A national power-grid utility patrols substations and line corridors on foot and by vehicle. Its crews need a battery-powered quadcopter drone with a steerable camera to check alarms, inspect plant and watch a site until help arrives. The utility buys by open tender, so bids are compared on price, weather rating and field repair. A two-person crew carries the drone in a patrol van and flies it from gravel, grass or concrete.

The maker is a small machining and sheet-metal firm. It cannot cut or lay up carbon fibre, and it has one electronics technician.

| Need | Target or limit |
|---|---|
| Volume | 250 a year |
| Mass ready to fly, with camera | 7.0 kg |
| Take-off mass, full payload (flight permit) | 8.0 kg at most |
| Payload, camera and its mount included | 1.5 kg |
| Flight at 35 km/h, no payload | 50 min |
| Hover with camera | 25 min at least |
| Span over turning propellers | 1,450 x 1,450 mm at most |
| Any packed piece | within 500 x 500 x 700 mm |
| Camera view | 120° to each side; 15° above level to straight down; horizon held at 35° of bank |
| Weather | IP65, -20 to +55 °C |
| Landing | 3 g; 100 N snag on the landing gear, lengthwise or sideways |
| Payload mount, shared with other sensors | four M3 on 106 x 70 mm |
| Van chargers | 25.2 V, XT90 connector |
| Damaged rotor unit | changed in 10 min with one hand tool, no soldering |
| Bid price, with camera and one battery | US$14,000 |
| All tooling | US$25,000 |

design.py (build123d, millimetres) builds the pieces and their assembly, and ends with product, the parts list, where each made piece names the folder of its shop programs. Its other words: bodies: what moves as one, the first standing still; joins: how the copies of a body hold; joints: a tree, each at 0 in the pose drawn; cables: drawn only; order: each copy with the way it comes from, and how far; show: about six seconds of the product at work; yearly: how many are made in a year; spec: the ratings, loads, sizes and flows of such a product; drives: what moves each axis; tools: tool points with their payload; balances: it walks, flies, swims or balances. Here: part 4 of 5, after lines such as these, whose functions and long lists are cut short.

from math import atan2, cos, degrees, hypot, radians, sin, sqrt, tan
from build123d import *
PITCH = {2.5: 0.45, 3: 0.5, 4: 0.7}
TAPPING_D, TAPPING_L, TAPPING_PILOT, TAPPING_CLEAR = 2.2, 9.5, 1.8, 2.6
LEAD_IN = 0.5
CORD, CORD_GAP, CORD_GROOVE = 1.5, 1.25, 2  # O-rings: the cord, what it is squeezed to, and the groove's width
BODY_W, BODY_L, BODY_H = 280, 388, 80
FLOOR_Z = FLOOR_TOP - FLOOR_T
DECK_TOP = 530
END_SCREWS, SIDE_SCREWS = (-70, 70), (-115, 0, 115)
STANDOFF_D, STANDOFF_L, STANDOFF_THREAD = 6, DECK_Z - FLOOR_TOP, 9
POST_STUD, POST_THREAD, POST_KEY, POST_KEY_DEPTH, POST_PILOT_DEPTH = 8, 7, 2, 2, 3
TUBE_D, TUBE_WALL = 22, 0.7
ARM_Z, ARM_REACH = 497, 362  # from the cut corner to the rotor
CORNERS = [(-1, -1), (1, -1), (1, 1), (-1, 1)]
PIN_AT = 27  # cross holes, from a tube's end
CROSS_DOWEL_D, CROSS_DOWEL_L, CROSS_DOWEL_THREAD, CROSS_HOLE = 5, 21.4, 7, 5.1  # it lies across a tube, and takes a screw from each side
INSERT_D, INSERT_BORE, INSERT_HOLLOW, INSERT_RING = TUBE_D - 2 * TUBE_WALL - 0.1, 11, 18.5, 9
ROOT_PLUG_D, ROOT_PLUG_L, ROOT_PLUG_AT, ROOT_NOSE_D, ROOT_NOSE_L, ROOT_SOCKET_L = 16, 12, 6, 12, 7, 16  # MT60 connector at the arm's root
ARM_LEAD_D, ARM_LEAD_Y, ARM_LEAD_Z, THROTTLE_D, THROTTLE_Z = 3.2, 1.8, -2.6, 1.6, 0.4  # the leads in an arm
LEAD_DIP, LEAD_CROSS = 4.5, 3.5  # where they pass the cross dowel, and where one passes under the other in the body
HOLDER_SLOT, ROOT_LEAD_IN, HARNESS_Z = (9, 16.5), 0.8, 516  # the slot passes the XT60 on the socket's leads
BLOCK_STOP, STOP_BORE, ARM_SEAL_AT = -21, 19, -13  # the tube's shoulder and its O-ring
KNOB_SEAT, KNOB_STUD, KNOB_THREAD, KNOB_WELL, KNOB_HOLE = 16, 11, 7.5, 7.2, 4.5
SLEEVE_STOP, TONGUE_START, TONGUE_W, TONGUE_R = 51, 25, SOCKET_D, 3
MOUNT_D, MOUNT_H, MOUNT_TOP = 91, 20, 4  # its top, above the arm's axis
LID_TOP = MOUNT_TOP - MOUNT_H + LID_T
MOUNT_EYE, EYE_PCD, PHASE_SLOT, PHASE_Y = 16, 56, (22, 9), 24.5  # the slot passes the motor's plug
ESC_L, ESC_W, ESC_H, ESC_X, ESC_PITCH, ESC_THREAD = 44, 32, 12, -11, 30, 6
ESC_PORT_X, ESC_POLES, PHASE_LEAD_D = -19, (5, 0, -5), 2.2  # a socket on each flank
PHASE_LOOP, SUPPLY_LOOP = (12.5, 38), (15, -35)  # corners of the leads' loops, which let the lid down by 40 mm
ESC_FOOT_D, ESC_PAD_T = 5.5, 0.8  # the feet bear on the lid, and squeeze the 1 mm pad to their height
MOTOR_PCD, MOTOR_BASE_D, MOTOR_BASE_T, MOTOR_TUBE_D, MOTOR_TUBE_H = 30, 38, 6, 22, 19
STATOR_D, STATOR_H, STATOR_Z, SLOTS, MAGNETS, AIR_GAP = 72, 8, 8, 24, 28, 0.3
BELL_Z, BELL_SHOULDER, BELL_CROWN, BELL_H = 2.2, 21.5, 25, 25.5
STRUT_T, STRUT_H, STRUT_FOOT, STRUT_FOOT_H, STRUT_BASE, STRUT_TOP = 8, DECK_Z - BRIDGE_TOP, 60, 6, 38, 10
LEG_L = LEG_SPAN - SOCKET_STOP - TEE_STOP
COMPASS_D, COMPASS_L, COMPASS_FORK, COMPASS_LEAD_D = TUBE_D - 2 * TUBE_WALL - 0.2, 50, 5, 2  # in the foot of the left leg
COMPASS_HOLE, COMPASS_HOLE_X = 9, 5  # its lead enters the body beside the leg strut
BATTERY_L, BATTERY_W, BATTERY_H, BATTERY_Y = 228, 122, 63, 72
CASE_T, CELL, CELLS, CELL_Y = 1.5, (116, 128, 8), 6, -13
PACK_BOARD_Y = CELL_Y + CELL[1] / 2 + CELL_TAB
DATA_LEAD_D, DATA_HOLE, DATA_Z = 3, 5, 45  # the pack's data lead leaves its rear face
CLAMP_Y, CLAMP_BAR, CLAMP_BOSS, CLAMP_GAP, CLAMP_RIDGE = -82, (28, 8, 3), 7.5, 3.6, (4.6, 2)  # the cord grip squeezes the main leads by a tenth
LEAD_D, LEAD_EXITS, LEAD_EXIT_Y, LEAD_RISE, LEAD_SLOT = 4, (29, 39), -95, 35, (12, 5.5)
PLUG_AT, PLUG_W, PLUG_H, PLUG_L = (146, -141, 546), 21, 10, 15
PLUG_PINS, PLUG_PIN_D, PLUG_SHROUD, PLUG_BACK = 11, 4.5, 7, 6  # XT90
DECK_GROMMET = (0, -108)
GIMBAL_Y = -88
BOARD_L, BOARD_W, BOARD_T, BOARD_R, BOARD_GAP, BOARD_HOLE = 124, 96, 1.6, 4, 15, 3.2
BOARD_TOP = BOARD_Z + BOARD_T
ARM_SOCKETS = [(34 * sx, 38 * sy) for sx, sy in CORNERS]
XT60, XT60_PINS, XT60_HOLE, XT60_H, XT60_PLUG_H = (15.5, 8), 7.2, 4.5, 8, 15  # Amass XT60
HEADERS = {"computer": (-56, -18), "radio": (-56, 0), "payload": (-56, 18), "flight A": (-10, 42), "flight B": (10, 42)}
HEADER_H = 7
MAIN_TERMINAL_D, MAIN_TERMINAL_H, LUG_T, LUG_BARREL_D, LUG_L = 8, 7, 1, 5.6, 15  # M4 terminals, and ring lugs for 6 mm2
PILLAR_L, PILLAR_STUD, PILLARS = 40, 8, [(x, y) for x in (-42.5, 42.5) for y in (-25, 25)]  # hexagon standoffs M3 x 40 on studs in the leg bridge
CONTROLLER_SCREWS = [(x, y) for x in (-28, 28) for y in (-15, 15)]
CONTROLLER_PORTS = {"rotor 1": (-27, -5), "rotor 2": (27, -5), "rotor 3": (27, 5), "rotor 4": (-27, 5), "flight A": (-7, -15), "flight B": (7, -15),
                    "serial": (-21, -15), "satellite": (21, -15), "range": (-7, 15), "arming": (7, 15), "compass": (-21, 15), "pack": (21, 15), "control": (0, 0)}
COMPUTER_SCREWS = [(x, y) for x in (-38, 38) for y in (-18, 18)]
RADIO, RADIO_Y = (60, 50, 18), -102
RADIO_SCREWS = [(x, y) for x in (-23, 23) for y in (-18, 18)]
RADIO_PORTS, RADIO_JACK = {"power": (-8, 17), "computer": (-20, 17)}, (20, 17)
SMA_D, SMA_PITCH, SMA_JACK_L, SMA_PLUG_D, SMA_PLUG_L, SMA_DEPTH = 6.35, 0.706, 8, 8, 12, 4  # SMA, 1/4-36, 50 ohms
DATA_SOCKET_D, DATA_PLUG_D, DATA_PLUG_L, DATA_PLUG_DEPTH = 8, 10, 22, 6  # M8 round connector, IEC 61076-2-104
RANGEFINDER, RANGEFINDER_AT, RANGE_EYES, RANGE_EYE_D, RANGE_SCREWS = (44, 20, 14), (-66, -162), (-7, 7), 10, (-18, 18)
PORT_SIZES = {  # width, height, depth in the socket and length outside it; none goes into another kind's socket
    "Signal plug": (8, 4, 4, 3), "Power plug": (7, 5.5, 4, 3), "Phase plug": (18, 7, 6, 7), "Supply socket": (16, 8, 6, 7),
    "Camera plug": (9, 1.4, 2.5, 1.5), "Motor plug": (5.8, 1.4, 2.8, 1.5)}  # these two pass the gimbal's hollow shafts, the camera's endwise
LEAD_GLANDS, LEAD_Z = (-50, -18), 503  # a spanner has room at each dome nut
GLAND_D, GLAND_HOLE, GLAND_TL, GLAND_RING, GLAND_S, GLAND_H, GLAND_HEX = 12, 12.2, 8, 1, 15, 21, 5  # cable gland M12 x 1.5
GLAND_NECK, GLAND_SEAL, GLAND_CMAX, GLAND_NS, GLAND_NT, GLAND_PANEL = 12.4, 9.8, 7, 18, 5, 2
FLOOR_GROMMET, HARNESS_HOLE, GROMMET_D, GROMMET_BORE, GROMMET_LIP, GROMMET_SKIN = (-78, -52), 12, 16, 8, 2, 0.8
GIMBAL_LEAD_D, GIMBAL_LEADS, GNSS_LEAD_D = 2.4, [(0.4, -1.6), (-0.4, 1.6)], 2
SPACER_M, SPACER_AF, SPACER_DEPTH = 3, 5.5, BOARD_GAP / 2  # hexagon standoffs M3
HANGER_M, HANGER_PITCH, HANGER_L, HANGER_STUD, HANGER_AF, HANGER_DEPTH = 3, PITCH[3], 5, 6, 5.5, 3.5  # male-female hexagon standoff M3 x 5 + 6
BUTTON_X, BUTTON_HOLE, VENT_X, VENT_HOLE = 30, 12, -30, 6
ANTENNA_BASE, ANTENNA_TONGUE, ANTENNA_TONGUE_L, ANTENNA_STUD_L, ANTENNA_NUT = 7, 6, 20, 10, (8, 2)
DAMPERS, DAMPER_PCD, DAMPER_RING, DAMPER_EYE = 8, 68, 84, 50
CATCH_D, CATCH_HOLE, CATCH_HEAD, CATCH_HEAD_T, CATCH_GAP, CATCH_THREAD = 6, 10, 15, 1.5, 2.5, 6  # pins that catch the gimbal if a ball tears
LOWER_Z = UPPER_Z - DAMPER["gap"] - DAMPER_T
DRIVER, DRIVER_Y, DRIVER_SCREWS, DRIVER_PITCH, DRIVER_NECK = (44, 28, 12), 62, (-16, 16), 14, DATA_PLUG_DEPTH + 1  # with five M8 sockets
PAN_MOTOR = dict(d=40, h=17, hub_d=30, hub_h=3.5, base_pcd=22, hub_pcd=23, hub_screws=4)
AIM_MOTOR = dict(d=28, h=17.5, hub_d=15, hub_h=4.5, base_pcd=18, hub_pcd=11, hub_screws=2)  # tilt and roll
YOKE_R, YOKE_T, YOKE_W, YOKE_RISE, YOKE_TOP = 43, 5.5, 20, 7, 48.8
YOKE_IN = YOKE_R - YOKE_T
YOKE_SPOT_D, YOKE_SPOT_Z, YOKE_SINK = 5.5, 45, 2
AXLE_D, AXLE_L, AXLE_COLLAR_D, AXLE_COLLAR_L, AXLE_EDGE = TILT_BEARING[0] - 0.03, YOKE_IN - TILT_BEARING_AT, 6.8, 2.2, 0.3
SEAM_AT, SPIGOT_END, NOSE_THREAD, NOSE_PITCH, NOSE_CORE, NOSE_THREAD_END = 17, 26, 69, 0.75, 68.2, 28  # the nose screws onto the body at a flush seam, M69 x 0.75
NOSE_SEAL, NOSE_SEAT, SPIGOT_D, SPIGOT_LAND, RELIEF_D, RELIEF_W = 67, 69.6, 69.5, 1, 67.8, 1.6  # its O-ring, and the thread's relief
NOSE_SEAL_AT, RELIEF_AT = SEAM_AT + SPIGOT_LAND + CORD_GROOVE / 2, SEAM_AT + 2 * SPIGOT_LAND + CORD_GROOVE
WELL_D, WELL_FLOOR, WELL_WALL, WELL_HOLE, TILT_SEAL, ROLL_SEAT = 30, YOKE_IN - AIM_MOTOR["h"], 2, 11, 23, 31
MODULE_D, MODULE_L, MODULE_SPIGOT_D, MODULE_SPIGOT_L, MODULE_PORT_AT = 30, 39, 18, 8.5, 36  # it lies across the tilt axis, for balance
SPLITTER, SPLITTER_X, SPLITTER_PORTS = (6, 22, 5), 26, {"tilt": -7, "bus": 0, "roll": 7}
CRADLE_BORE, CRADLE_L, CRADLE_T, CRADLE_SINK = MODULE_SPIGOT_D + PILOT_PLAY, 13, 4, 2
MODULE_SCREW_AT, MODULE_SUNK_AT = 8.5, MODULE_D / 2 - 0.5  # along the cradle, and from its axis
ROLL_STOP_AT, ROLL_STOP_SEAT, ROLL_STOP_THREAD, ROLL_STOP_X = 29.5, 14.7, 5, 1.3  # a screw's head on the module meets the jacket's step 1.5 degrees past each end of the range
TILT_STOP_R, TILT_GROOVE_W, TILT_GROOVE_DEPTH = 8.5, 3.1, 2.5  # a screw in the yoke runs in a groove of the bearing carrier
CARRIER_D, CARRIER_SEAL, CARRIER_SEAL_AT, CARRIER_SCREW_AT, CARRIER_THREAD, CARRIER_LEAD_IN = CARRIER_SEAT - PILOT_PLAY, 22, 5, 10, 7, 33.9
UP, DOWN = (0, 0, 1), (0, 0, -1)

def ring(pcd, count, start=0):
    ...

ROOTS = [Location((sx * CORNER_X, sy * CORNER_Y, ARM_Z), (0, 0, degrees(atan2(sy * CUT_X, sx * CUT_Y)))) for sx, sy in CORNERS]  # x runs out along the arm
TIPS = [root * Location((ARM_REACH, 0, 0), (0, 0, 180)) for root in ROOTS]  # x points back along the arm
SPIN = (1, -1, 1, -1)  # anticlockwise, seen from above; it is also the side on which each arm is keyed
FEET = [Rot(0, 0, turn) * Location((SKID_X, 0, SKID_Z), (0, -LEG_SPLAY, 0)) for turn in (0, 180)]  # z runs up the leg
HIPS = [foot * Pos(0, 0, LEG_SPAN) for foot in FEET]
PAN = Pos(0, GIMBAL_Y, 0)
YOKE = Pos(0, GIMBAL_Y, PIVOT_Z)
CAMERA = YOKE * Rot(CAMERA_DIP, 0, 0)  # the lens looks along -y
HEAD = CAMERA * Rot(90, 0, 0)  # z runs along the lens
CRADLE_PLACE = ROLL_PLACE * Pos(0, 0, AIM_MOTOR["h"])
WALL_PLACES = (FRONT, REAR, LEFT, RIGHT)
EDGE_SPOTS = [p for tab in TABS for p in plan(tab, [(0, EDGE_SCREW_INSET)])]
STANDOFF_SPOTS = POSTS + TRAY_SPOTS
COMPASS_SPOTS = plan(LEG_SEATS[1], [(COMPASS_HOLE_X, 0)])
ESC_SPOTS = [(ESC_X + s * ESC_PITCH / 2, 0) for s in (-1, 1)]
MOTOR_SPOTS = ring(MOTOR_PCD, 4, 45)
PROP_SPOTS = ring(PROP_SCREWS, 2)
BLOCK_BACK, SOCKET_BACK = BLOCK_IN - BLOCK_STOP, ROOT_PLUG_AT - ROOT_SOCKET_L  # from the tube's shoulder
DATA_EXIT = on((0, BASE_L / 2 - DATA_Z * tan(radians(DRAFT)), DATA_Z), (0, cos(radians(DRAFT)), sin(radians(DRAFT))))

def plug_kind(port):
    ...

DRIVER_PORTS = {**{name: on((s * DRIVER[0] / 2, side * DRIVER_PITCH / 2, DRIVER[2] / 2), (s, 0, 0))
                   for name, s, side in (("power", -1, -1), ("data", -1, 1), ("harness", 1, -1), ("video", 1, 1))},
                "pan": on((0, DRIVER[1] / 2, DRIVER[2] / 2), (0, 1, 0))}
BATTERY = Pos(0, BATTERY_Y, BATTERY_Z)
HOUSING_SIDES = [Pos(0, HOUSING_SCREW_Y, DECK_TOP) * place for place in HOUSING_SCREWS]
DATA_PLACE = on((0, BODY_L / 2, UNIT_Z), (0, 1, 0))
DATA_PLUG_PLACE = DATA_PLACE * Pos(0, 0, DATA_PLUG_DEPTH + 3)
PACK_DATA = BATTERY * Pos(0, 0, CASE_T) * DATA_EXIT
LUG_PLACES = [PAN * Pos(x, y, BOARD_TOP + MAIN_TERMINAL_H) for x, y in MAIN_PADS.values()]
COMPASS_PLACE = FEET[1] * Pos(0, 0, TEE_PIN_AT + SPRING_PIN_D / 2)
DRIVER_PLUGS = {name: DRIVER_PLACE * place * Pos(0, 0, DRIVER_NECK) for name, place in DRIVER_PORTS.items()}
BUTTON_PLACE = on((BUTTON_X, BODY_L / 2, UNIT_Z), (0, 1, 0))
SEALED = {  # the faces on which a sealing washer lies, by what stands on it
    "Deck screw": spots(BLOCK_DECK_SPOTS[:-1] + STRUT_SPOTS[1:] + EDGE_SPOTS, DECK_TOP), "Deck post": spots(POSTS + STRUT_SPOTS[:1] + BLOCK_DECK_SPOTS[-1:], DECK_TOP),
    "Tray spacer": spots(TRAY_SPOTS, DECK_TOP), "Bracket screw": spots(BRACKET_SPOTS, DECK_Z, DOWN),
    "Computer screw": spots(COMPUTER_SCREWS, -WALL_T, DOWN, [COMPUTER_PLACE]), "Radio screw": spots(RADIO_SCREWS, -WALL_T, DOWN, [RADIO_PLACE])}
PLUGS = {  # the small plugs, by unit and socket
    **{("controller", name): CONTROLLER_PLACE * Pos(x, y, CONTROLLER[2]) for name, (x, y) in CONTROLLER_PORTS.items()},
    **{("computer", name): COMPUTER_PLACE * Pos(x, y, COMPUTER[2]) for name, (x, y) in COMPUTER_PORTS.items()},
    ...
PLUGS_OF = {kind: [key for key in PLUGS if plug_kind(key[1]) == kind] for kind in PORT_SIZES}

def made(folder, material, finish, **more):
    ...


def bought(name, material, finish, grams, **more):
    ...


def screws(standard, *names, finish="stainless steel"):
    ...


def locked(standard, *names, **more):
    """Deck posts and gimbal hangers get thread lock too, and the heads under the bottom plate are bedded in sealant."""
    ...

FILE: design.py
def thread(size, start, end, male=False, pitch=None):
    return {"male": male, "d": size, "pitch": pitch or PITCH[size], "from": list(start), "to": list(end)}


def threads(size, points, start, end):
    return [thread(size, (x, y, start), (x, y, end)) for x, y in points]


def gimbal_motor(name, motor, rating, grams):
    return {f"{name} stator": bought(rating, "aluminium, steel and copper", "black anodised", grams[0], threads=threads(2.5, ring(motor["base_pcd"], 4, 45), 0, 5)),
            f"{name} rotor": bought(rating, "aluminium and steel", "black anodised", grams[1],
                                    threads=threads(2.5, ring(motor["hub_pcd"], motor["hub_screws"], 45 * (motor["hub_screws"] > 2)), motor["h"], motor["h"] - motor["hub_h"] - 1))}


LAMINATE, SHEET, BAR, TUBE = "phenolic laminate", "aluminium 5052-H32", "aluminium 6061-T6", "aluminium 7075-T6"
CARBON, DARK, LIGHT, BLACK = "#2b2b2d plastic", "#39393b paint", "#b4b4b6 paint", "black anodised"
OUTRUNNER = "brushless outrunner motor 7208, 24N28P, N42SH magnets, 350 KV, 25.2 V, 40 A, two sealed 696 bearings"
AIM = "brushless gimbal motor 2208, 12 V, 0.03 N m, hollow shaft 6.5, with built-in driver and encoder, CAN, sealed IP65"
ANTENNA = "dipole antenna 2.4 GHz, 14 x 153, with SMA bulkhead jack"
GLAND = "cable gland M12 x 1.5, cable 3.5 to 7 mm, nylon, IP68"
SEALANT = "MS polymer sealant"
GROMMET = "split rubber grommet for a 12 mm hole, 2 mm panel, IP65"
BUTTON = "panel push button 12 mm, momentary, flush, 2 A"

PIECES = {
    "Bottom plate": made("bottom_plate", LAMINATE, "#77777a plastic"),
    "Deck": made("deck", LAMINATE, "#a8a8aa plastic"),
    "Rim": made("rim", SHEET, LIGHT),
    "Front wall": made("front_wall", SHEET, LIGHT),
    "Rear wall": made("rear_wall", SHEET, DARK),
    "Left wall": made("left_wall", SHEET, DARK),
    "Right wall": made("right_wall", SHEET, DARK),
    "Ledge": made("ledge", SHEET, DARK),
    "Front panel": made("front_panel", "PC", "#222224 plastic"),
    "Panel tape": made("panel_tape", "foam", "black foam"),
    "Deck gasket": made("deck_gasket", "foam", "black foam"),
    "Corner block": made("corner_block", TUBE, BLACK),
    "Lock knob": made("lock_knob", "stainless steel 303", "stainless steel", threads=[thread(4, (0, 0, KNOB_THREAD - KNOB_STUD), (0, 0, -KNOB_STUD), True)]),
    "Deck post": made("deck_post", "stainless steel 303", "stainless steel", threads=[thread(3, (0, 0, POST_THREAD - POST_STUD), (0, 0, -POST_STUD), True)]),
    "Standoff": made("standoff", BAR, "aluminium", threads=[thread(3, (0, 0, STANDOFF_L), (0, 0, STANDOFF_L - STANDOFF_THREAD)), thread(3, (0, 0, 0), (0, 0, STANDOFF_THREAD))]),
    "Arm tube": made("arm_tube", TUBE, "#3c3c3e anodised"),
    "Tube insert": made("tube_insert", BAR, "aluminium", threads=[thread(4, (s * INSERT_D / 2, 0, PIN_AT), (s * INSERT_BORE / 2, 0, PIN_AT)) for s in (-1, 1)]),
    "Cross dowel": made("cross_dowel", BAR, "aluminium", threads=[thread(3, (0, 0, CROSS_DOWEL_L), (0, 0, CROSS_DOWEL_L - CROSS_DOWEL_THREAD)), thread(3, (0, 0, 0), (0, 0, CROSS_DOWEL_THREAD))]),
    "Socket holder": made("socket_holder", "PA12", "black plastic"),
    "Sleeve": made("sleeve", BAR, BLACK),
    "Motor mount": made("motor_mount", BAR, "aluminium"),
    "Mount lid": made("mount_lid", SHEET, "aluminium"),
    "Cap plate": made("cap_plate", SHEET, "#3c3c3e anodised"),
    "Leg bridge": made("leg_bridge", SHEET, "aluminium"),
    "Leg strut": made("leg_strut", BAR, "aluminium", threads=threads(3, [(0, 0)], STRUT_H, STRUT_H - STANDOFF_THREAD)),
    "Leg socket": made("leg_socket", BAR, BLACK),
    "Leg tube": made("leg_tube", TUBE, "#28282a anodised"),
    "Skid tube": made("skid_tube", TUBE, "#28282a anodised"),
    "Tee": made("tee", BAR, "#555557 anodised"),
    "Skid cap": made("skid_cap", "rubber EPDM", "#666668 rubber"),
    "Battery tray": made("battery_tray", SHEET, BLACK),
    "Battery pad": made("battery_pad", "foam", "black foam"),
    "Battery boot": made("battery_boot", "rubber EPDM", "black rubber", flexible=True),
    "Battery base": made("battery_base", "PC-ABS V0", "#666668 plastic"),
    "Battery case": made("battery_case", "PC-ABS V0", "#666668 plastic"),
    "Cell pad": made("cell_pad", "foam", "black foam"),
    "Lead clamp": made("lead_clamp", "PA12", "black plastic"),
    "Housing bracket": made("housing_bracket", SHEET, "aluminium"),
    "Antenna housing": made("antenna_housing", "ASA", "#4e4e50 plastic"),
    "Dome": made("dome", "PA12", "#424244 plastic"),
    "Avionics tray": made("avionics_tray", LAMINATE, CARBON),
    "Avionics frame": made("avionics_frame", LAMINATE, CARBON),
    "Power board": made("power_board", "FR4", "green"),
    "Upper damper plate": made("upper_damper_plate", LAMINATE, CARBON),
    "Lower damper plate": made("lower_damper_plate", LAMINATE, CARBON),
    "Catch pin": made("catch_pin", BAR, BLACK, threads=threads(3, [(0, 0)], 0, -CATCH_THREAD)),
    "Stem": made("stem", BAR, BLACK),
    "Yoke": made("yoke", BAR, "#444446 anodised", threads=[thread(2.5, (YOKE_SINK - YOKE_R, 0, TILT_STOP_R), (-YOKE_IN, 0, TILT_STOP_R))]),
    "Tilt axle": made("tilt_axle", "stainless steel 303", "stainless steel", threads=threads(2.5, [(0, 0)], 0, AXLE_L)),
    "Camera body": made("camera_body", BAR, "#28282a anodised", threads=[thread(NOSE_THREAD, (0, 0, SPIGOT_END), (0, 0, RELIEF_AT + RELIEF_W), True, NOSE_PITCH)]),
    "Camera nose": made("camera_nose", BAR, "#28282a anodised", threads=[thread(NOSE_THREAD, (0, 0, RELIEF_AT + 2 * LEAD_IN), (0, 0, NOSE_THREAD_END), False, NOSE_PITCH)]),
    "Bearing carrier": made("bearing_carrier", BAR, "#28282a anodised", threads=[thread(2.5, *[(CARRIER_D / 2 - deep, 0, -CARRIER_SCREW_AT) for deep in (0, CARRIER_THREAD)])]),
    "Roll cradle": made("roll_cradle", BAR, BLACK),
    "Balance weight": made("balance_weight", "stainless steel 303", "stainless steel"),

    "Motor base": bought(OUTRUNNER, "aluminium 7075", BLACK, 23, threads=threads(4, MOTOR_SPOTS, 0, MOTOR_BASE_T)),
    "Motor stator": bought(OUTRUNNER, "silicon steel", "#2f5d3a paint", 70),
    "Motor windings": bought(OUTRUNNER, "copper", "copper", 48),
    "Motor bearing outer ring": bought(OUTRUNNER, "bearing steel", "steel", 2.6),
    "Motor bearing inner ring": bought(OUTRUNNER, "bearing steel", "steel", 1.2),
    "Motor bell": bought(OUTRUNNER, "aluminium 7075", "#3a3a3c anodised", 48, threads=threads(3, PROP_SPOTS, BELL_H, MOTOR_TUBE_H + 0.5)),
    "Motor rotor magnets": bought(OUTRUNNER, "neodymium on steel", "nickel", 46),
    "Motor shaft": bought(OUTRUNNER, "stainless steel 420", "steel", 5.8),
    "Motor clip": bought(OUTRUNNER, "stainless spring steel", "steel", 0.2),
    "Propeller CCW": bought("carbon propeller 17.5 x 5 inch, CCW", "carbon fibre", "#3e3e40 plastic", 34),
    "Propeller CW": bought("carbon propeller 17.5 x 5 inch, CW", "carbon fibre", "#3e3e40 plastic", 34),
    "Speed controller": bought("brushless speed controller (ESC) 6S 25.2 V 60 A, potted, IP67, with sealed sockets", "aluminium and resin", BLACK, 38, threads=threads(3, ESC_SPOTS, 0, ESC_THREAD)),
    "Thermal pad": bought("thermal pad 44 x 32 x 1, self-adhesive", "filled polymer", "#8fa3b8 rubber", 2.8),
    "Battery cell": bought("semi-solid lithium-ion pouch cell 3.7 V, 20 Ah, 150 A peak, 8 x 116 x 128", "lithium pouch", "aluminium", 250),
    "Battery protection board": bought("protection and balancing board for 6S lithium-ion, 150 A peak, with thermistor, fuse and CAN telemetry", "FR4", "green", 45),
    "Battery strap": bought("hook-and-loop battery strap 16 x 450", "nylon webbing", "#505052 fabric", 9, flexible=True),
    "Battery socket": bought("anti-spark battery socket XT90-S, female, 2 poles, keyed, 90 A, 180 A peak", "PA6", "#d2b43c plastic", 10),
    "Battery plug": bought("battery plug XT90, male, shrouded, 2 poles, keyed, right-angle, 90 A, 180 A peak", "PA6", "black plastic", 8),
    "Data socket": bought("M8 panel socket, 4 poles, keyed, IP67, with its seal", "nickel brass", "nickel", 4,
                          threads=[thread(DATA_SOCKET_D, (0, 0, start), (0, 0, end), True, 1) for start, end in ((0, -8), (2, DATA_PLUG_DEPTH + 3))]),
    "Data nut": bought("panel nut M8 x 1", "nickel brass", "nickel", 0.8, threads=[thread(DATA_SOCKET_D, (0, 0, 0), (0, 0, 2.5), False, 1)]),
    **{name: bought(f"M8 cable plug, {poles}, keyed, IP67", "TPU and nickel brass", "black plastic", 4, threads=[thread(DATA_SOCKET_D, (0, 0, -DATA_PLUG_DEPTH), (0, 0, 0), False, 1)])
       for name, poles in (("Data plug", "4 poles"), ("Gimbal power plug", "3 poles, 4 A"), ("Gimbal data plug", "4 poles, D-coded, shielded"), ("Gimbal motor plug", "4 poles, 4 A"),
                           ("Gimbal video plug", "12 poles, shielded"))},
    "Main terminal": bought("screw terminal M4 for boards, 125 A peak", "tinned brass", "tin", 2.6, threads=threads(4, [(0, 0)], MAIN_TERMINAL_H, 0.5)),
    "Ring lug": bought("bare ring terminal 6 mm2, M4", "tinned copper", "tin", 1.3),
    "Root plug": bought("round arm plug MT60, 3 poles, keyed, 60 A", "PA6 and gilt brass", "#d2b43c plastic", 3.5),
    "Root socket": bought("round arm socket MT60, 3 poles, keyed, 60 A", "PA6 and gilt brass", "#d2b43c plastic", 4.5),
    "Arm socket": bought("XT60 socket, 60 A, for boards", "PA6 and gilt brass", "#d2b43c plastic", 3.6),
    "Arm plug": bought("XT60 plug, 60 A", "PA6 and gilt brass", "#d2b43c plastic", 3.4),
    "Signal plug": bought("keyed signal plug, 6 ways, 1.25 mm pitch, latching", "PA6", "white plastic", 0.3),
    "Power plug": bought("keyed power plug, 2 ways, 3 mm pitch, 5 A, latching", "PA6", "black plastic", 0.5),
    "Phase plug": bought("sealed motor plug, 3 poles, keyed, latching, 60 A, IP67", "PA6 and gilt brass", "black plastic", 2.6),
    "Supply socket": bought("sealed cable socket, 2 poles of 60 A and a signal pole, keyed, latching, IP67", "PA6 and gilt brass", "black plastic", 2.8),
    "Camera plug": bought("micro-coaxial plug, 10 ways, 0.4 mm pitch, shielded, latching, lead leaving endwise", "PA6 and gilt brass", "gold", 0.1),
    "Motor plug": bought("keyed plug, 4 ways, 1 mm pitch, 2 A", "PA6", "white plastic", 0.05),
    "Bus splitter": bought("splitter for 12 V and CAN, three keyed sockets, 2 A, self-adhesive", "FR4", "green", 1),
    "Antenna plug": bought("SMA plug, 50 ohms, for 2.5 mm coaxial cable", "gilt brass", "gold", 2.5, threads=[thread(SMA_D, (0, 0, -SMA_DEPTH), (0, 0, 0), False, SMA_PITCH)]),
    "Flight controller": bought("flight controller with two inertial units and barometer, 5 V 3 W", "aluminium", "#c8641e anodised", 55, threads=threads(3, CONTROLLER_SCREWS, 0, 6)),
    "Mission computer": bought("mission computer module in a conduction-cooled case, 12 V 10 W", "aluminium", BLACK, 190, threads=threads(3, COMPUTER_SCREWS, 0, 6)),
    "Radio": bought("video and data radio 2.4 GHz, AES-256, 12 V 6 W", "aluminium", "aluminium", 85,
                    threads=[*threads(3, RADIO_SCREWS, 0, 6), thread(SMA_D, (*RADIO_JACK, RADIO[2]), (*RADIO_JACK, RADIO[2] + SMA_JACK_L), True, SMA_PITCH)]),
    "Control receiver": bought("remote-control receiver 868 MHz with built-in antenna, 5 V 0.5 W", "PC", "black plastic", 8),
    "Compass": bought("three-axis compass module, 5 V 0.1 W, potted, IP67", "ASA", "black plastic", 10),
    "Rangefinder": bought("laser rangefinder 5 V 0.7 W, IP65, with face gasket", "PC", "black plastic", 14, threads=threads(3, [(x, 0) for x in RANGE_SCREWS], 0, 6)),
    "Satellite receiver": bought("GNSS receiver with patch antenna and barometer, 5 V 0.5 W, IP67 with a membrane vent", "ASA", "#d8d8d8 plastic", 38),
    "Gimbal driver": bought("three-axis gimbal controller with video interface, 12 V 2 W, passes 4 A, potted, IP67, with five M8 sockets", "aluminium", BLACK, 40,
                            threads=[*threads(3, [(x, 0) for x in DRIVER_SCREWS], 0, 6),
                                     *[thread(DATA_SOCKET_D, port.position, (port * Pos(0, 0, DRIVER_NECK)).position, True, 1) for port in DRIVER_PORTS.values()]]),
    "Camera module": bought("camera module with 1-inch CMOS sensor, lens and inertial unit, 12 V 3 W", "aluminium and glass", BLACK, 85,
                            threads=[*[thread(3, *[(0, s * r, MODULE_SCREW_AT - CRADLE_L) for r in (MODULE_SPIGOT_D / 2, 1)]) for s in (-1, 1)],
                                     thread(2.5, *[(deep - ROLL_STOP_SEAT, 0, ROLL_STOP_AT) for deep in (0, ROLL_STOP_THREAD)])]),
    "Camera window": bought("coated glass window 49 x 2", "glass", "#b0aca2 plastic", 9.4),
    **gimbal_motor("Pan", PAN_MOTOR, "brushless gimbal motor 3506, 12 V, 0.06 N m, hollow shaft 6.5, with built-in driver, encoder and stop pin, CAN, sealed IP65", (38, 24)),
    **gimbal_motor("Tilt", AIM_MOTOR, AIM, (22, 14)),
    **gimbal_motor("Roll", AIM_MOTOR, AIM, (22, 14)),
    "Tilt bearing inner ring": {"bought": "BEARING 685"},
    "Tilt bearing outer ring": {"bought": "BEARING 685"},
    "Damper ball": bought("gimbal damper ball 14 x 11, for 7 mm holes in 2 mm plates", "silicone", "#3a6ea5 rubber", 1.2, flexible=True),
    "Isolator": bought("damper ball 10 x 10 for flight controllers, 0.1 N/mm, for 5 mm holes in 2 mm plates", "silicone, 30 shore a", "#3a6ea5 rubber", 0.25, flexible=True),
    "Antenna base": bought(ANTENNA, "nickel brass", "nickel", 12, threads=[thread(SMA_D, (0, 0, 0), (0, 0, ANTENNA_STUD_L), True, SMA_PITCH)]),
    "Antenna rod": bought(ANTENNA, "TPU over copper", "#2e2e30 plastic", 18),
    "Antenna nut": bought("SMA bulkhead nut 1/4-36, 8 across flats", "gilt brass", "gold", 0.4, threads=[thread(SMA_D, (0, 0, 0), (0, 0, ANTENNA_NUT[1]), False, SMA_PITCH)]),
    "Antenna washer": bought("bonded sealing washer 6.35 x 14 x 0.8, stainless with an EPDM lip", "stainless steel 304", "stainless steel", 0.6),
    "Sealing washer": bought("bonded sealing washer M3, 7 x 0.8, stainless with an EPDM lip that holds it on its screw", "stainless steel 304", "stainless steel", 0.15),
    "Roll washer": bought("bonded sealing washer M2.5, 6 x 0.8, stainless with an EPDM lip that holds it on its screw", "stainless steel 304", "stainless steel", 0.1),
    "Arming button": bought(BUTTON, "stainless steel 304", "stainless steel", 5.8, threads=[thread(BUTTON_HOLE, (0, 0, 0), (0, 0, -12), True, 0.75)]),
    "Button nut": bought("panel nut M12 x 0.75", "nickel brass", "nickel", 1.1, threads=[thread(BUTTON_HOLE, (0, 0, 0), (0, 0, 3), False, 0.75)]),
    "Vent": bought("self-adhesive membrane vent 14", "membrane on polyester", "white plastic", 0.1),
    "Gland body": bought(GLAND, "pa6", "black plastic", 2, threads=[thread(GLAND_D, (0, 0, GLAND_RING), (0, 0, GLAND_RING - GLAND_TL), True, 1.5)]),
    "Gland seal": bought(GLAND, "rubber", "black rubber", 0.6),
    "Gland dome nut": bought(GLAND, "pa6", "black plastic", 1.3),
    "Gland locknut": bought(GLAND, "pa6", "black plastic", 1, threads=[thread(GLAND_D, (0, 0, -GLAND_PANEL), (0, 0, -GLAND_PANEL - GLAND_NT), False, 1.5)]),
    "Deck grommet": bought(GROMMET, "rubber EPDM", "black rubber", 1, flexible=True),
    "Floor grommet": bought(GROMMET, "rubber EPDM", "black rubber", 1, flexible=True),
    "Arm seal": {"bought": f"ORING {TUBE_D}x{CORD}", "material": "rubber EPDM"},
    "Knob ring": {"bought": f"ORING 4.5x{CORD}", "material": "rubber EPDM"},
    **{name: {"bought": f"ORING {inside}x{CORD}", "material": "rubber EPDM"} for name, inside in (("Nose seal", NOSE_SEAL), ("Tilt seal", TILT_SEAL), ("Carrier seal", CARRIER_SEAL))},
    "Seam sealant": bought(SEALANT, "rubber", "black rubber", 13),
    "Arm potting": bought(SEALANT, "rubber", "black rubber", 2.3),
    "Socket potting": bought(SEALANT, "rubber", "black rubber", 0.6),
    "Shaft potting": bought(SEALANT, "rubber", "black rubber", 0.2),
    "Lead potting": bought(SEALANT, "rubber", "#666668 rubber", 0.1),
    "Data potting": bought(SEALANT, "rubber", "#666668 rubber", 0.03),
    "Compass potting": bought(SEALANT, "rubber", "black rubber", 0.3),
    "Stem bush": bought("PTFE liner tube 7.4 x 6.6, as a cable bush", "PTFE", "white plastic", 0.5),
    "Tray spacer": bought("aluminium round spacer M3 x 3, plain, outside 6", "aluminium", "aluminium", 0.16),
    "Gimbal hanger": bought("male-female hexagon standoff M3 x 5 + 6, 5.5 across flats, brass", "brass", "nickel", 1.23,
                            threads=[thread(3, (0, 0, -1.5 * HANGER_PITCH), (0, 0, -HANGER_STUD), True), thread(3, (0, 0, HANGER_L), (0, 0, HANGER_L - HANGER_DEPTH))]),
    **{name: bought(f"hexagon standoff M3 x {length}, female-female, 5.5 across flats, aluminium", "aluminium", "aluminium", grams,
                    threads=[thread(3, (0, 0, 0), (0, 0, SPACER_DEPTH)), thread(3, (0, 0, length), (0, 0, length - SPACER_DEPTH))])
       for name, length, grams in (("Board spacer", BOARD_GAP, 0.85), ("Avionics pillar", PILLAR_L, 2.6))},
    "Tee pin": bought("slotted spring pin ISO 8752 3 x 26, stainless", "stainless spring steel", "stainless steel", 0.86, flexible=True),
    "Key pin": bought("slotted spring pin ISO 8752 2 x 8, stainless", "stainless spring steel", "stainless steel", 0.12, flexible=True),
    **screws("ISO2338 3x8", "Block dowel"),
    **screws("CLINCH M3", "Flange nut", "Bracket nut"),
    **screws("STANDOFF M3x4", "Ledge standoff"),
    **screws(f"STUD M3x{PILLAR_STUD}", "Pillar stud"),
    **screws("ISO7089 M4", "Socket washer"),
    **locked("ISO4762 M2.5x4", "Roll stop screw"),
    **locked("ISO7380 M2.5x6", "Pan screw", "Stem screw", "Tilt screw", "Cradle screw"),
    **locked("ISO7380 M2.5x8", "Hub screw", "Axle screw", "Tilt stop screw", finish="black steel"),
    **locked("ISO7380 M2.5x10", "Yoke screw", "Roll screw", "Carrier screw"),
    **locked("ISO7380 M3x5", "Gimbal screw"),
    **locked("ISO7380 M3x6", "Flange screw", "Lid screw", "Speed controller screw", "Bracket screw", "Board screw", "Avionics screw", "Controller screw", "Driver screw", "Catch screw"),
    **locked("ISO7380 M3x6", "Computer screw", "Radio screw", finish="black steel"),
    **locked("ISO7380 M3x8", "Deck screw", "Block screw", "Mount screw"),
    **screws("ISO7380 M3x6, nylon patch", "Rangefinder screw"),  # liquid thread lock would crack the plastic
    **screws("ISO7380 M3x6, nylon patch", "Housing screw", finish="black steel"),
    **locked("ISO7380 M3x10", "Standoff screw"),
    **locked("ISO7380 M3x10", "Cap screw", finish="#b03030 paint"),
    **locked("ISO7380 M3x12", "Tray screw"),
    **locked("ISO7380 M4x6", "Terminal screw"),
    **locked("ISO7380 M4x8", "Motor screw"),
    **locked("ISO7380 M4x12", "Socket screw"),
    **locked("ISO7380 M4x16", "Strut screw"),
    **locked("ISO10642 M3x8", "Sleeve screw", "Leg screw"),
    **locked("ISO10642 M3x12", "Module screw"),
    **screws(f"TAPPING {TAPPING_D}x{TAPPING_L}", "Receiver screw", "Clamp screw", finish="black steel")}


def all_of(name, count, start=0):
    return [f"{name}-{start + k + 1}" for k in range(count)]


def of(k, *names):
    """The copies that belong to arm, rotor or leg k: a name, or (name, how many each has)."""
    return [copy for name, count in (n if isinstance(n, tuple) else (n, 1) for n in names) for copy in all_of(name, count, k * count)]


def at(place, x=0, y=0, z=0):
    return (place * Pos(x, y, z)).position


def way(place, x=0, y=0, z=0):
    return at(place, x, y, z) - place.position


def rotor_parts(k):
    return of(k, "Motor bell", "Motor rotor magnets", "Motor shaft", "Motor clip", ("Motor bearing inner ring", 2))


def propeller(k):
    return f"Propeller {('CCW', 'CW')[k % 2]}-{k // 2 + 1}"


ARMS, LEGS = range(4), range(2)
PLUG_COPY = {key: f"{kind}-{k}" for kind, keys in PLUGS_OF.items() for k, key in enumerate(keys, 1)}
WASHER_USERS = [name for name, seats in SEALED.items() for _ in seats]
UNIT_COPY = {"controller": "Flight controller-1", "computer": "Mission computer-1", "radio": "Radio-1", "rangefinder": "Rangefinder-1", "receiver": "Satellite receiver-1",
             "control": "Control receiver-1", "splitter": "Bus splitter-1", "module": "Camera module-1", **{f"drive {k + 1}": f"Speed controller-{k + 1}" for k in ARMS}}
DRIVER_COPY = {"power": "Gimbal power plug-1", "data": "Gimbal data plug-1", "video": "Gimbal video plug-1", "pan": "Gimbal motor plug-1", "harness": "Gimbal motor plug-2"}
WALLS = ["Front wall-1", "Rear wall-1", "Left wall-1", "Right wall-1"]
STACK = ["Battery base-1", *all_of("Battery cell", CELLS), "Cell pad-1"]
FLANGE_WALLS = [wall for wall, along in zip(WALLS, (END_SCREWS, END_SCREWS, SIDE_SCREWS, SIDE_SCREWS)) for _ in along]

JOINS = [
    *[[wall, "Rim-1", "weld"] for wall in WALLS],  # laser stitch welds
    *[[wall, "Ledge-1", "weld"] for wall in WALLS],  # laser welds, tight all along
    *[[standoff, "Ledge-1", "press"] for standoff in all_of("Ledge standoff", len(EDGE_SPOTS))],
    *[[stud, "Leg bridge-1", "press"] for stud in all_of("Pillar stud", len(PILLARS))],
    *[[pin, f"Corner block-{k + 1}", "press"] for k in ARMS for pin in of(k, ("Block dowel", 2), "Key pin")],
    *[[nut, wall, "press"] for nut, wall in zip(all_of("Flange nut", 10), FLANGE_WALLS)],
    *[[nut, "Housing bracket-1", "press"] for nut in all_of("Bracket nut", 4)],
    ["Panel tape-1", "Front wall-1", "glue"], ["Front panel-1", "Panel tape-1", "glue"], ["Control receiver-1", "Front panel-1", "glue"],
    ["Vent-1", "Rear wall-1", "glue"], ["Deck gasket-1", "Ledge-1", "glue"], ["Battery pad-1", "Battery tray-1", "glue"], ["Dome-1", "Antenna housing-1", "glue"],
    *[["Seam sealant-1", piece, "glue"] for piece in (*WALLS, "Ledge-1", "Bottom plate-1", *all_of("Corner block", 4))],
    *[[*of(k, "Arm potting", piece), "glue"] for k in ARMS for piece in ("Tube insert", "Root plug")],
    *[[*of(k, *pair), "glue"] for k in ARMS for pair in (("Socket holder", "Corner block"), ("Socket potting", "Socket holder"), ("Socket potting", "Root socket"))],
    ["Compass-1", "Leg tube-2", "glue"], ["Compass potting-1", "Bottom plate-1", "glue"], ["Data potting-1", "Battery case-1", "glue"],
    *[[potting, "Battery case-1", "glue"] for potting in all_of("Lead potting", 2)], ["Vent-2", "Battery base-1", "glue"],
    *[[*of(k, piece, "Arm tube"), "glue"] for k in ARMS for piece in ("Tube insert", "Sleeve")],  # epoxy; while it sets, a pin through the knob's hole clocks the insert
    *[[*of(k, "Leg socket", "Leg tube"), "glue"] for k in LEGS],
    *[[f"Tee-{k + 1}", tube, "glue"] for k in LEGS for tube in of(k, "Leg tube", "Skid tube")],
    *[[pin, f"Tee-{k + 1}", "press"] for k in LEGS for pin in of(k, ("Tee pin", 2))],
    *[[cap, f"Skid tube-{k + 1}", "glue"] for k in LEGS for cap in of(k, ("Skid cap", 2))],
    *[[lower, upper, "glue"] for lower, upper in zip(STACK, STACK[1:])], ["Battery case-1", "Battery base-1", "glue"],  # transfer tape, and solvent cement for the case
    *[[cell, "Battery protection board-1", "solder"] for cell in all_of("Battery cell", CELLS)], ["Battery protection board-1", "Battery base-1", "glue"],
    *[[strap, held, "tie"] for strap in all_of("Battery strap", 2) for held in ("Battery case-1", "Battery tray-1")],  # pulled tight and closed by hook and loop
    *[[part, "Power board-1", "solder"] for part in all_of("Arm socket", 4) + all_of("Main terminal", 2)],
    ["Battery plug-1", "Battery socket-1", "press"], *[[*of(k, f"{end} plug", f"{end} socket"), "press"] for k in ARMS for end in ("Arm", "Root")],  # held by their sprung contacts, and parted by hand
    *[[copy, UNIT_COPY[unit], "press"] for (unit, _), copy in PLUG_COPY.items()],  # each has a latch
    *[["Battery boot-1", half, "press"] for half in ("Battery socket-1", "Battery plug-1")],  # stretched on, and drawn back by hand
    *[[ball, plate, "snap"] for ball in all_of("Damper ball", DAMPERS) for plate in ("Upper damper plate-1", "Lower damper plate-1")],  # soft collars, pulled through
    ["Tilt bearing inner ring-1", "Tilt axle-1", "glue"], ["Tilt bearing outer ring-1", "Bearing carrier-1", "glue"],  # epoxy, which sets once the axle's screw is tight
    *[[ball, tray, "snap"] for ball in all_of("Isolator", 4) for tray in ("Avionics tray-1", "Avionics frame-1")],
    *[[piece, "Camera body-1", "glue"] for piece in ("Balance weight-1", "Vent-3", "Bus splitter-1")], ["Camera window-1", "Camera nose-1", "glue"], ["Shaft potting-1", "Tilt rotor-1", "glue"]]


# Order of assembly
# Leads are threaded as their pieces go in; the battery plug's pass the glands before their lugs are crimped on, and the pack's its case and the boot before their socket is soldered on
# The gimbal's harness goes in from the top, its narrow plugs first; a speed controller is plugged in with its lid held 40 mm under the mount

def put(copies, side=None, travel=30):
    step = {"put": [copies] if isinstance(copies, str) else copies}
    return step if side is None else {**step, "from": list(side), "travel": travel}


def poured(copies):
    return {"put": copies, "in_place": "poured"}


def group(name, steps, side, travel):
    return [{"group": name, "steps": steps}, put("@" + name, side, travel)]


def sealed(name, side):
    """Screws or posts with the washers that they carry."""
    return [put([f"Sealing washer-{k}" for k, user in enumerate(WASHER_USERS, 1) if user == name], side), put(all_of(name, len(SEALED[name])), side)]


def plug_in(unit):
    """Plugs of the units on the walls come down from above, and then go in."""
    step = lambda copy, out: {"put": [copy], "path": [list(out * 8), [0, 0, BODY_H]]} if unit in ("computer", "radio") else put(copy, out, 8)
    return [step(PLUG_COPY[key], way(place, z=1)) for key, place in PLUGS.items() if key[0] == unit]


def screw_in(*names):
    return [put(DRIVER_COPY[name], way(DRIVER_PLUGS[name], z=1), 10) for name in names]


def block_steps(k):
    out = way(ROOTS[k], x=1)
    return group(f"block {k + 1}", [
        put(of(k, "Corner block")), put(of(k, ("Block dowel", 2)), DOWN, 10), put(of(k, "Socket holder"), -out, 10), put(of(k, "Key pin"), way(ROOTS[k], y=SPIN[k]), 10),
        put(of(k, "Arm seal"), out, 40), put(of(k, "Root socket"), out, 60), poured(of(k, "Socket potting"))], UP, 10)

def wall_steps(k):
    nuts = [nut for nut, wall in zip(all_of("Flange nut", 10), FLANGE_WALLS) if wall == WALLS[k]]
    return group(f"wall {k + 1}", [put(WALLS[k]), put(nuts, UP, 90)], way(WALL_PLACES[k], y=-1), 30)


def leg_steps(k):
    up, along, out = way(FEET[k], z=1), way(FEET[k], y=1), way(FEET[k], x=1)
    return [
        *group(f"leg {k + 1}", [
            put(of(k, "Leg tube")), put(of(k, "Tee"), -up, 30), put(of(k, "Skid tube"), along, 170), put(of(k, ("Tee pin", 2)), out, 30),
            *[put(cap, along * s, 45) for cap, s in zip(of(k, ("Skid cap", 2)), (1, -1))],
            *[put("Compass-1", up, LEG_L)] * k, put(f"Cross dowel-{k + 5}", along, 25), put(of(k, "Leg socket"), up, 50),
            *[put(screw, along * s, 10) for screw, s in zip(of(k, ("Leg screw", 2)), (1, -1))]], DOWN, 20),
        put(of(k, ("Socket washer", 4)), UP), put(of(k, ("Socket screw", 4)), UP), put(of(k, "Leg strut"), UP, 80), put(of(k, ("Strut screw", 2)), UP)]


def arm_steps(k):
    out, side = way(ROOTS[k], x=1), way(TIPS[k], y=1)
    return [
        *group(f"arm {k + 1}", [
            put(of(k, "Arm tube")), put(of(k, "Tube insert"), -out, 45), put(of(k, "Cross dowel"), side, 25), put(of(k, "Sleeve"), out, 50),
            *[put(screw, side * s, 10) for screw, s in zip(of(k, ("Sleeve screw", 2)), (1, -1))],
            put(of(k, "Motor mount"), UP), put(of(k, ("Mount screw", 4)), UP),
            put(of(k, "Motor base", "Motor stator", "Motor windings", ("Motor bearing outer ring", 2)) + rotor_parts(k), UP), put(of(k, ("Motor screw", 4)), DOWN),
            *group(f"lid {k + 1}", [put(of(k, "Mount lid")), put(of(k, "Thermal pad"), UP), put(of(k, "Speed controller"), UP), put(of(k, ("Speed controller screw", 2)), DOWN),
                                    *plug_in(f"drive {k + 1}")], DOWN, 30),
            put(of(k, ("Lid screw", 3)), DOWN), poured(of(k, "Arm potting")), put(of(k, "Root plug"), -out, 25)], out, 60),
        *group(f"knob {k + 1}", [put(of(k, "Lock knob")), put(of(k, "Knob ring"), DOWN, 20)], UP, 30)]


AHEAD, TO_RIGHT, TO_LEFT, TO_FRONT, TO_REAR = way(CAMERA, y=-1), (1, 0, 0), (-1, 0, 0), (0, -1, 0), (0, 1, 0)
CAMERA_STEPS = [
    put("Camera body-1"), put("Vent-3", AHEAD, 50), put("Balance weight-1", -AHEAD, 12),
    put("Tilt seal-1", TO_RIGHT), put(["Tilt stator-1", "Tilt rotor-1"], TO_RIGHT), put(all_of("Tilt screw", 4), TO_LEFT, 65),
    *group("carrier", [put("Bearing carrier-1"), put("Carrier seal-1", TO_RIGHT, 12), put(["Tilt bearing inner ring-1", "Tilt bearing outer ring-1"], TO_LEFT, 12), put("Tilt axle-1", TO_LEFT, 12)], TO_LEFT, 20),
    put("Carrier screw-1", AHEAD), put("Bus splitter-1", AHEAD), *plug_in("splitter"), poured(["Shaft potting-1"]),
    *group("core", [put(["Roll stator-1", "Roll rotor-1"]), put("Roll cradle-1", AHEAD), put(all_of("Cradle screw", 2), AHEAD, 20),
                    put("Camera module-1", AHEAD), *[put(f"Module screw-{k}", way(CRADLE_PLACE, y=s), 15) for k, s in ((1, 1), (2, -1))]], AHEAD, 70),
    put(all_of("Roll washer", 4), -AHEAD, 12), put(all_of("Roll screw", 4), -AHEAD, 12), put("Roll stop screw-1", TO_LEFT, 25), *plug_in("module"),
    put("Nose seal-1", AHEAD), *group("nose", [put("Camera nose-1"), put("Camera window-1", -AHEAD, 50)], AHEAD, 30)]
GIMBAL_STEPS = [
    put("Lower damper plate-1"), put(["Pan stator-1", "Pan rotor-1"], DOWN), put(all_of("Pan screw", 4), UP), put("Gimbal driver-1", UP), put(all_of("Driver screw", 2), DOWN),
    put("Stem-1", DOWN), put("Stem bush-1", DOWN, 40), put(all_of("Stem screw", 4), DOWN), put("Yoke-1", DOWN), put(all_of("Yoke screw", 2), DOWN),
    *group("camera", CAMERA_STEPS, DOWN, 70), put(all_of("Hub screw", 2), TO_RIGHT, 12), put("Axle screw-1", TO_LEFT, 12), put("Tilt stop screw-1", TO_LEFT, 12),
    *screw_in("pan", "harness", "video"), put(all_of("Damper ball", DAMPERS), UP), put("Upper damper plate-1", UP), put(all_of("Catch pin", 4), DOWN, 20), put(all_of("Catch screw", 4), UP)]
ORDER = [
    put("Bottom plate-1"),
    *[step for k in ARMS for step in block_steps(k)],
    put(all_of("Block screw", 16), DOWN),
    *group("shell", [put("Ledge-1"), put(all_of("Ledge standoff", len(EDGE_SPOTS)), DOWN, 10), *[step for k in range(4) for step in wall_steps(k)], put("Rim-1", UP)], UP, 90),
    put(all_of("Flange screw", 10), DOWN), poured(["Seam sealant-1"]),
    put("Panel tape-1", TO_FRONT), *group("panel", [put("Front panel-1"), put("Control receiver-1", TO_REAR), *plug_in("control")], TO_FRONT, 30),
    put(["Vent-1", "Arming button-1", "Data socket-1"], TO_REAR), put(["Button nut-1", "Data nut-1"], TO_FRONT), put("Floor grommet-1", UP),
    *group("bridge", [put("Leg bridge-1"), put(all_of("Pillar stud", 4), DOWN, 10)], UP, 90),
    put(all_of("Standoff", len(STANDOFF_SPOTS)), UP, 90), put(all_of("Standoff screw", len(STANDOFF_SPOTS)), DOWN),
    *leg_steps(0), *leg_steps(1), poured(["Compass potting-1"]),
    *[put(of(k, "Gland body", "Gland seal", "Gland dome nut"), TO_LEFT, 16) for k in range(2)], put(all_of("Gland locknut", 2), TO_RIGHT),
    put(all_of("Board spacer", 4), UP), put(all_of("Gimbal hanger", 4), DOWN), *group("gimbal", GIMBAL_STEPS, DOWN, 30), put(all_of("Gimbal screw", 4), DOWN, 20), *screw_in("power", "data"),
    put("Antenna washer-1", DOWN), put(["Antenna base-1", "Antenna rod-1"], DOWN), put("Antenna nut-1", UP), put("Antenna plug-2", UP), put("Rangefinder-1", UP), put(all_of("Rangefinder screw", 2), DOWN),
    put("Mission computer-1", TO_RIGHT), *sealed("Computer screw", TO_LEFT), put("Radio-1", TO_LEFT), *sealed("Radio screw", TO_RIGHT), put("Antenna plug-1", TO_LEFT, 10),
    *group("board", [put("Power board-1"), put(all_of("Arm socket", 4) + all_of("Main terminal", 2), UP)], UP, 70), put(all_of("Board screw", 4), UP),
    put(all_of("Ring lug", 2), UP), put(all_of("Terminal screw", 2), UP),
    put(all_of("Avionics pillar", 4), UP), *group("avionics", [
        put("Avionics tray-1"), put("Flight controller-1", UP), put(all_of("Controller screw", 4), DOWN), put(all_of("Isolator", 4), UP), put("Avionics frame-1", UP)], UP, 70),
    put(all_of("Avionics screw", 4), UP),
    *[step for k in ARMS for step in arm_steps(k)], put(all_of("Arm plug", 4), UP),
    *plug_in("controller"), *plug_in("computer"), *plug_in("radio"), *plug_in("rangefinder"),
    put("Deck gasket-1", UP), *group("deck", [
        put("Deck-1"), put("Deck grommet-1", UP),
        *group("bracket", [put("Housing bracket-1"), put(all_of("Bracket nut", 2), UP), *[put(f"Bracket nut-{k}", way(p, z=-1)) for k, p in enumerate(HOUSING_SIDES, 3)]], UP, 10),
        *sealed("Bracket screw", DOWN)], UP, 20),
    *sealed("Deck screw", UP), *sealed("Deck post", UP),
    *group("housing", [put("Antenna housing-1"), put("Dome-1", UP), put("Satellite receiver-1", DOWN, 60), put(all_of("Receiver screw", 2), DOWN), *plug_in("receiver")], UP, 40),
    *[put(f"Housing screw-{k}", way(p, z=1)) for k, p in enumerate(HOUSING_SIDES, 1)],
    *sealed("Tray spacer", UP), put("Battery tray-1", UP), put(all_of("Tray screw", 4), UP), put("Battery pad-1", UP),
    *group("battery", [
        put("Battery case-1"), *group("cells", [put(STACK[1]), *[put(layer, UP) for layer in STACK[2:]], put("Battery protection board-1", TO_REAR)], DOWN, 70),
        put("Lead clamp-1", DOWN, 70), put(all_of("Clamp screw", 3), DOWN, 70), put(STACK[0], DOWN), poured([*all_of("Lead potting", 2), "Data potting-1"]), put("Vent-2", DOWN)], UP, 80),
    {"put": all_of("Battery strap", 2), "in_place": "tied"},
    put("Data plug-1", TO_REAR, 10), put("Battery plug-1", TO_RIGHT), put("Battery socket-1", TO_LEFT, 12), put("Battery boot-1", TO_LEFT, 24),
    *[put(propeller(k), UP) for k in ARMS], put(all_of("Cap plate", 4), UP), put(all_of("Cap screw", 8), UP)]


# Rails
#   22.2 V (25.2 full), 32 to 44 A in hover, 125 A for 10 s: pack, 10 AWG PTFE leads (etched where they are potted), anti-spark socket, plug, cable glands, ring lugs, power board, shunt
#   12 V 2 A, fused: power board to mission computer (10 W) and radio (6 W)
#   12 V 3 A, fused: power board through the floor grommet to the gimbal driver (2 W), the camera (3 W) and the three motors (2 W each at their rating, 8 W at their peak): 2.4 A at most
#   5 V 2 A, twice and independent: power board to the flight controller, which feeds both receivers, compass and rangefinder; lead A also brings current and voltage
# Loads
#   Rotor motors, 32 A peak each: XT60 on the power board, two 14 AWG leads, MT60 at the arm's root, supply socket, 60 A speed controller, phase plug, three leads; the third pole is the throttle
#     Every MT60, seen from the body with the knob up: minus on the left, plus on the right, throttle above them
#   Gimbal motors: each has its driver and encoder built in, and takes four cores (12 V, ground, CAN). Pan has its own lead; one lead through pan shaft, yoke groove and tilt shaft serves tilt and roll by a splitter
#   Camera: ten micro-coaxial cores beside it, with a plug at each end, wound like a clock spring round the module's front; video by Ethernet from driver to computer to radio, and by SMA to the antenna
#   Compass: in the left leg's foot, 0.5 m from the main leads, whose field there is under 1 uT in hover
#   Height: from the barometer in the satellite receiver, over its lead; it breathes through the antenna housing's static port. The flight controller's own lies in the sealed body and is switched off
#   Pack: its board sends cell voltages and temperature to the flight controller by CAN; in flight it warns and the aircraft lands, and only its fuse can open
#   Stop: the arming button, and the remote's kill switch through the control receiver, go straight to the flight controller and cut the four throttles; the battery plug isolates all

def cable(d, finish, points, body="frame", bend=None):
    """A lead along straight runs with rounded corners; a point is a place, or (body, place) from which on it belongs to that body."""
    corners, owners = [], []
    for point in points:
        body, point = point if isinstance(point, tuple) and isinstance(point[0], str) else (body, point)
        corners.append(Vector(point))
        owners.append(body)
    runs = [b - a for a, b in zip(corners, corners[1:])]
    through = [(owners[0], corners[0], runs[0])]
    for k, (before, after) in enumerate(zip(runs, runs[1:]), 1):
        half = radians(before.get_angle(after)) / 2
        back = min((bend or 3.3 * d) * tan(half), before.length * (0.95 if k == 1 else 0.49), after.length * (0.95 if k == len(runs) - 1 else 0.49))
        a, b = before.normalized(), after.normalized()
        if back < 0.01:
            through.append((owners[k], corners[k], a))
            continue
        crown = [(owners[k], corners[k] + (b - a).normalized() * back * tan(half / 2), a + b)] if half > radians(30) else []
        through += [(owners[k], corners[k] - a * back, a), *crown, (owners[k], corners[k] + b * back, b)]
    through.append((owners[-1], corners[-1], runs[-1]))
    return {"d": d, "finish": finish, "through": [[owner, [round(v, 2) for v in point], [round(v, 4) for v in heading.normalized()]] for owner, point, heading in through]}


def lead(unit, name, rise, x=0):
    """The mouth of a small plug, and a point straight out from it."""
    return [at(PLUGS[unit, name], x, 0, PORT_SIZES[plug_kind(name)][3] + out) for out in (0, rise)]


def tail(name, rise):
    """The same for a plug of the gimbal driver."""
    return [at(DRIVER_PLUGS[name], z=DATA_PLUG_L - DATA_PLUG_DEPTH + out) for out in (0, rise)]


def header(name, rise):
    return [at(PAN, *HEADERS[name], BOARD_TOP + HEADER_H + out) for out in (0, rise)]


def to_root(k, v, z, level=HARNESS_Z):
    """Down from under the deck into the back of the socket behind corner block k."""
    back, over = BLOCK_STOP + SOCKET_BACK, level - ARM_Z + z - ARM_LEAD_Z
    return [at(ROOTS[k], x, v, high) for x, high in ((back - 42, over), (back - 18, z), (back, z))]


def down_arm(k, v, z):
    """From the root plug, under the cross dowel, and round the speed controller into its supply socket."""
    (x, y), low = SUPPLY_LOOP, LID_TOP + ESC_PAD_T + ESC_H / 2 + z - ARM_LEAD_Z
    dip = [(SLEEVE_STOP + PIN_AT + along, -v, z - drop) for along, drop in ((22, 0), (8, LEAD_DIP), (-8, LEAD_DIP), (-22, 0))]
    loop = [(x + v, -v, z), (x + v, y - v, low), (ESC_PORT_X - 2 * v, y - v, low), (ESC_PORT_X - 2 * v, -ESC_W / 2 - PORT_SIZES["Supply socket"][3], low)]
    return [at(ROOTS[k], BLOCK_STOP + ROOT_PLUG_AT + ROOT_PLUG_L, v, z), *[at(TIPS[k], *point) for point in dip + loop]]


def phase_lead(k, pole):
    """From the phase plug round a loop, in which the three lie one above the other, and up through the slot to the windings."""
    (x, y), z, up = PHASE_LOOP, LID_TOP + ESC_PAD_T + ESC_H / 2 + pole / 2, pole / 2 - 3.5
    loop = [(ESC_PORT_X + pole, y, z), (x, y, z), (x, PHASE_Y, z), (up, PHASE_Y, z), (up, PHASE_Y, MOUNT_TOP + STATOR_Z - 3.2)]
    return [lead(f"drive {k + 1}", "phase", 0, -pole)[0], *[at(TIPS[k], *point) for point in loop]]


def arm_cables(k):
    """All four roots have one pinout, so an arm works in either corner of its hand; on its way to a rear corner the red lead crosses under the black."""
    (x, y), (side, end) = ARM_SOCKETS[k], CORNERS[k]
    plug_top, port = BOARD_TOP + XT60_H + XT60_PLUG_H, f"rotor {k + 1}"
    poles = [(XT60_PINS / 2, ARM_LEAD_Y, HARNESS_Z, "black rubber"), (-XT60_PINS / 2, -ARM_LEAD_Y, HARNESS_Z - (LEAD_CROSS if end > 0 else 0), "red rubber")]
    return [
        *[cable(ARM_LEAD_D, finish, [*[at(PAN, x + pin, y, z) for z in (plug_top, level)], *to_root(k, v, ARM_LEAD_Z, level)]) for pin, v, level, finish in poles],
        *[cable(ARM_LEAD_D, finish, down_arm(k, v, ARM_LEAD_Z)) for _, v, _, finish in poles],
        cable(THROTTLE_D, "white rubber", [*lead("controller", port, 10), (side * 68, CONTROLLER_PORTS[port][1], HARNESS_Z + 4), *to_root(k, 0, THROTTLE_Z)]),
        cable(THROTTLE_D, "white rubber", down_arm(k, 0, THROTTLE_Z)),
        *[cable(PHASE_LEAD_D, "black rubber", phase_lead(k, pole)) for pole in ESC_POLES]]


def between_balls(port, rise, y):
    """From a plug of the gimbal driver to the gap between two damper balls."""
    mouth, out = tail(port, rise)
    return [mouth, out, Vector(out.X, GIMBAL_Y + y, out.Z)]


def beside_module(y, *levels):
    """Along the flute in the camera's body."""
    return [at(HEAD, MODULE_D / 2 + 1.3, y, z) for z in levels]


def harness(start, y):
    """Down the pan shaft, round the yoke and into the tilt shaft."""
    r = YOKE_IN + 1.7
    return [*start, at(PAN, 0, y, start[-1].Z), ("yoke", at(YOKE, 0, y, YOKE_RISE + r)),
            *[at(YOKE, r * sin(radians(a)), y, YOKE_RISE + r * cos(radians(a))) for a in range(15, 90, 15)], at(YOKE, r, y, YOKE_RISE + 4), at(YOKE, r, y, 0)]


PLUG = Pos(*PLUG_AT)
LEAD_LOW, LEAD_HIGH, LEAD_MID = CASE_T + CELLS * CELL[2] + LEAD_D / 2 + 0.5, BATTERY_H - CASE_T - LEAD_D / 2, BATTERY_H - CASE_T / 2
IN_PACK = [[*[at(BATTERY, x, y, z) for y, z in ((PACK_BOARD_Y, LEAD_LOW), (0, LEAD_LOW), (CLAMP_Y + 30, LEAD_HIGH), (CLAMP_Y - 1, LEAD_HIGH))],
            *[at(BATTERY, x, LEAD_EXIT_Y - (z - LEAD_MID) / tan(radians(LEAD_RISE)), z) for z in (LEAD_HIGH, LEAD_MID + 2.5, BATTERY_H + 7)]] for x in LEAD_EXITS]
RED_LEADS = [[*IN_PACK[0], (22, -58, 606), (17, -90, 605), (17, -128, 603), (23, -156, 596), (39, -167, 585), (64, -170, 574), (96, -160, 561), (126, -146.5, PLUG_AT[2]), at(PLUG, 0, -PLUG_PINS / 2)],
             [*IN_PACK[1], (32, -58, 606), (27, -90, 605), (27, -125, 603), (32, -148, 596), (45, -157, 585), (67, -160, 574), (96, -150, 561), (126, -135.5, PLUG_AT[2]), at(PLUG, 0, PLUG_PINS / 2)]]
OVER_SPLITTER, SPIRAL_Z = SEAM_AT + SPLITTER[2] + PORT_SIZES["Motor plug"][3] + 7, AIM_MOTOR["h"] + CRADLE_L + MODULE_PORT_AT - ROLL_SEAT
ROLL_LOOP = [at(HEAD, (28.5 - a / 42) * cos(radians(a)), (28.5 - a / 42) * sin(radians(a)), SPIRAL_Z) for a in range(30, 450, 30)]  # it winds and unwinds by a quarter turn
GNSS_LOOP = [at(Pos(*DECK_GROMMET, DECK_TOP), *p) for p in ((0, 0, -12), (0, 0, 14), (45, 0, 14), (45, -27, 16), (-30, -27, 18), (-30, 0, 22), (0, 0, 22))]  # lets the housing be held 150 mm off the deck
CABLES = [
    *[cable(LEAD_D, "#b5281c rubber", points, bend=150) for points in RED_LEADS],
    *[cable(LEAD_D, "black rubber", [*[at(PLUG, PLUG_L + PLUG_SHROUD + PLUG_BACK / 2, out, dz) for out in (PLUG_W / 2, PLUG_W)], (BODY_W / 2 + 20, y, LEAD_Z), (x, y, LEAD_Z),
                                     *[at(lug, along, 0, LUG_BARREL_D / 2 - 0.2) for along in (x - lug.position.X, LUG_L / 2)]])
      for dz, y, x, lug in zip((-2.2, 2.2), LEAD_GLANDS, (96, 86), LUG_PLACES)],
    cable(DATA_LEAD_D, "black rubber", [at(PACK_DATA, z=PACK_BOARD_Y + BOARD_T - DATA_EXIT.position.Y), at(PACK_DATA, z=14), *[at(DATA_PLUG_PLACE, z=DATA_PLUG_L - DATA_PLUG_DEPTH + out) for out in (16, 0)]]),
    cable(1.6, "white rubber", [*lead("controller", "pack", 13), at(DATA_PLACE, z=-40), at(DATA_PLACE, z=-8)]),
    cable(1.6, "white rubber", [*lead("controller", "control", 14), (15, -150, 511), *lead("control", "signal", 14)[::-1]]),
    cable(COMPASS_LEAD_D, "black rubber", [*lead("controller", "compass", 13), (-58, 15, 523), (-80, 0, 478), (*COMPASS_SPOTS[0], 478), (*COMPASS_SPOTS[0], FLOOR_Z - 4),
                                           at(HIPS[1], COMPASS_HOLE_X, 0, -20), at(COMPASS_PLACE, COMPASS_HOLE_X, 0, COMPASS_L - COMPASS_FORK)]),
    *[c for k in ARMS for c in arm_cables(k)],
    *[cable(2, "red rubber", [*header(name, 37.4), *lead("controller", name, 8)[::-1]]) for name in ("flight A", "flight B")],
    cable(2.4, "red rubber", [*header("computer", 12), *lead("computer", "power", 16)[::-1]]),
    cable(2.4, "red rubber", [*header("radio", 29), *lead("radio", "power", 24)[::-1]]),
    cable(GIMBAL_LEAD_D, "red rubber", [*header("payload", 12), *[at(Pos(*FLOOR_GROMMET), *GIMBAL_LEADS[0], z) for z in (BOARD_TOP + 19, LOWER_Z + 8)], *tail("power", 14)[::-1]]),
    cable(GIMBAL_LEAD_D, "blue rubber", [*lead("computer", "camera", 16), *[at(Pos(*FLOOR_GROMMET), *GIMBAL_LEADS[1], z) for z in (478, LOWER_Z + 8)], *tail("data", 14)[::-1]]),
    cable(2.4, "blue rubber", [*lead("computer", "radio", 16), *lead("radio", "computer", 16)[::-1]]),
    cable(1.6, "white rubber", [*lead("controller", "serial", 11), *lead("computer", "serial", 16)[::-1]]),
    cable(GNSS_LEAD_D, "black rubber", [*lead("controller", "satellite", 8), *GNSS_LOOP, lead("receiver", "signal", 0)[0]]),
    cable(1.6, "white rubber", [*lead("controller", "range", 15), *lead("rangefinder", "signal", 42)[::-1]]),
    *[cable(1.2, "white rubber", [*lead("controller", "arming", 7, s), at(BUTTON_PLACE, 2.5 * s, 0, -50), at(BUTTON_PLACE, 2.5 * s, 0, -23)]) for s in (-1, 1)],
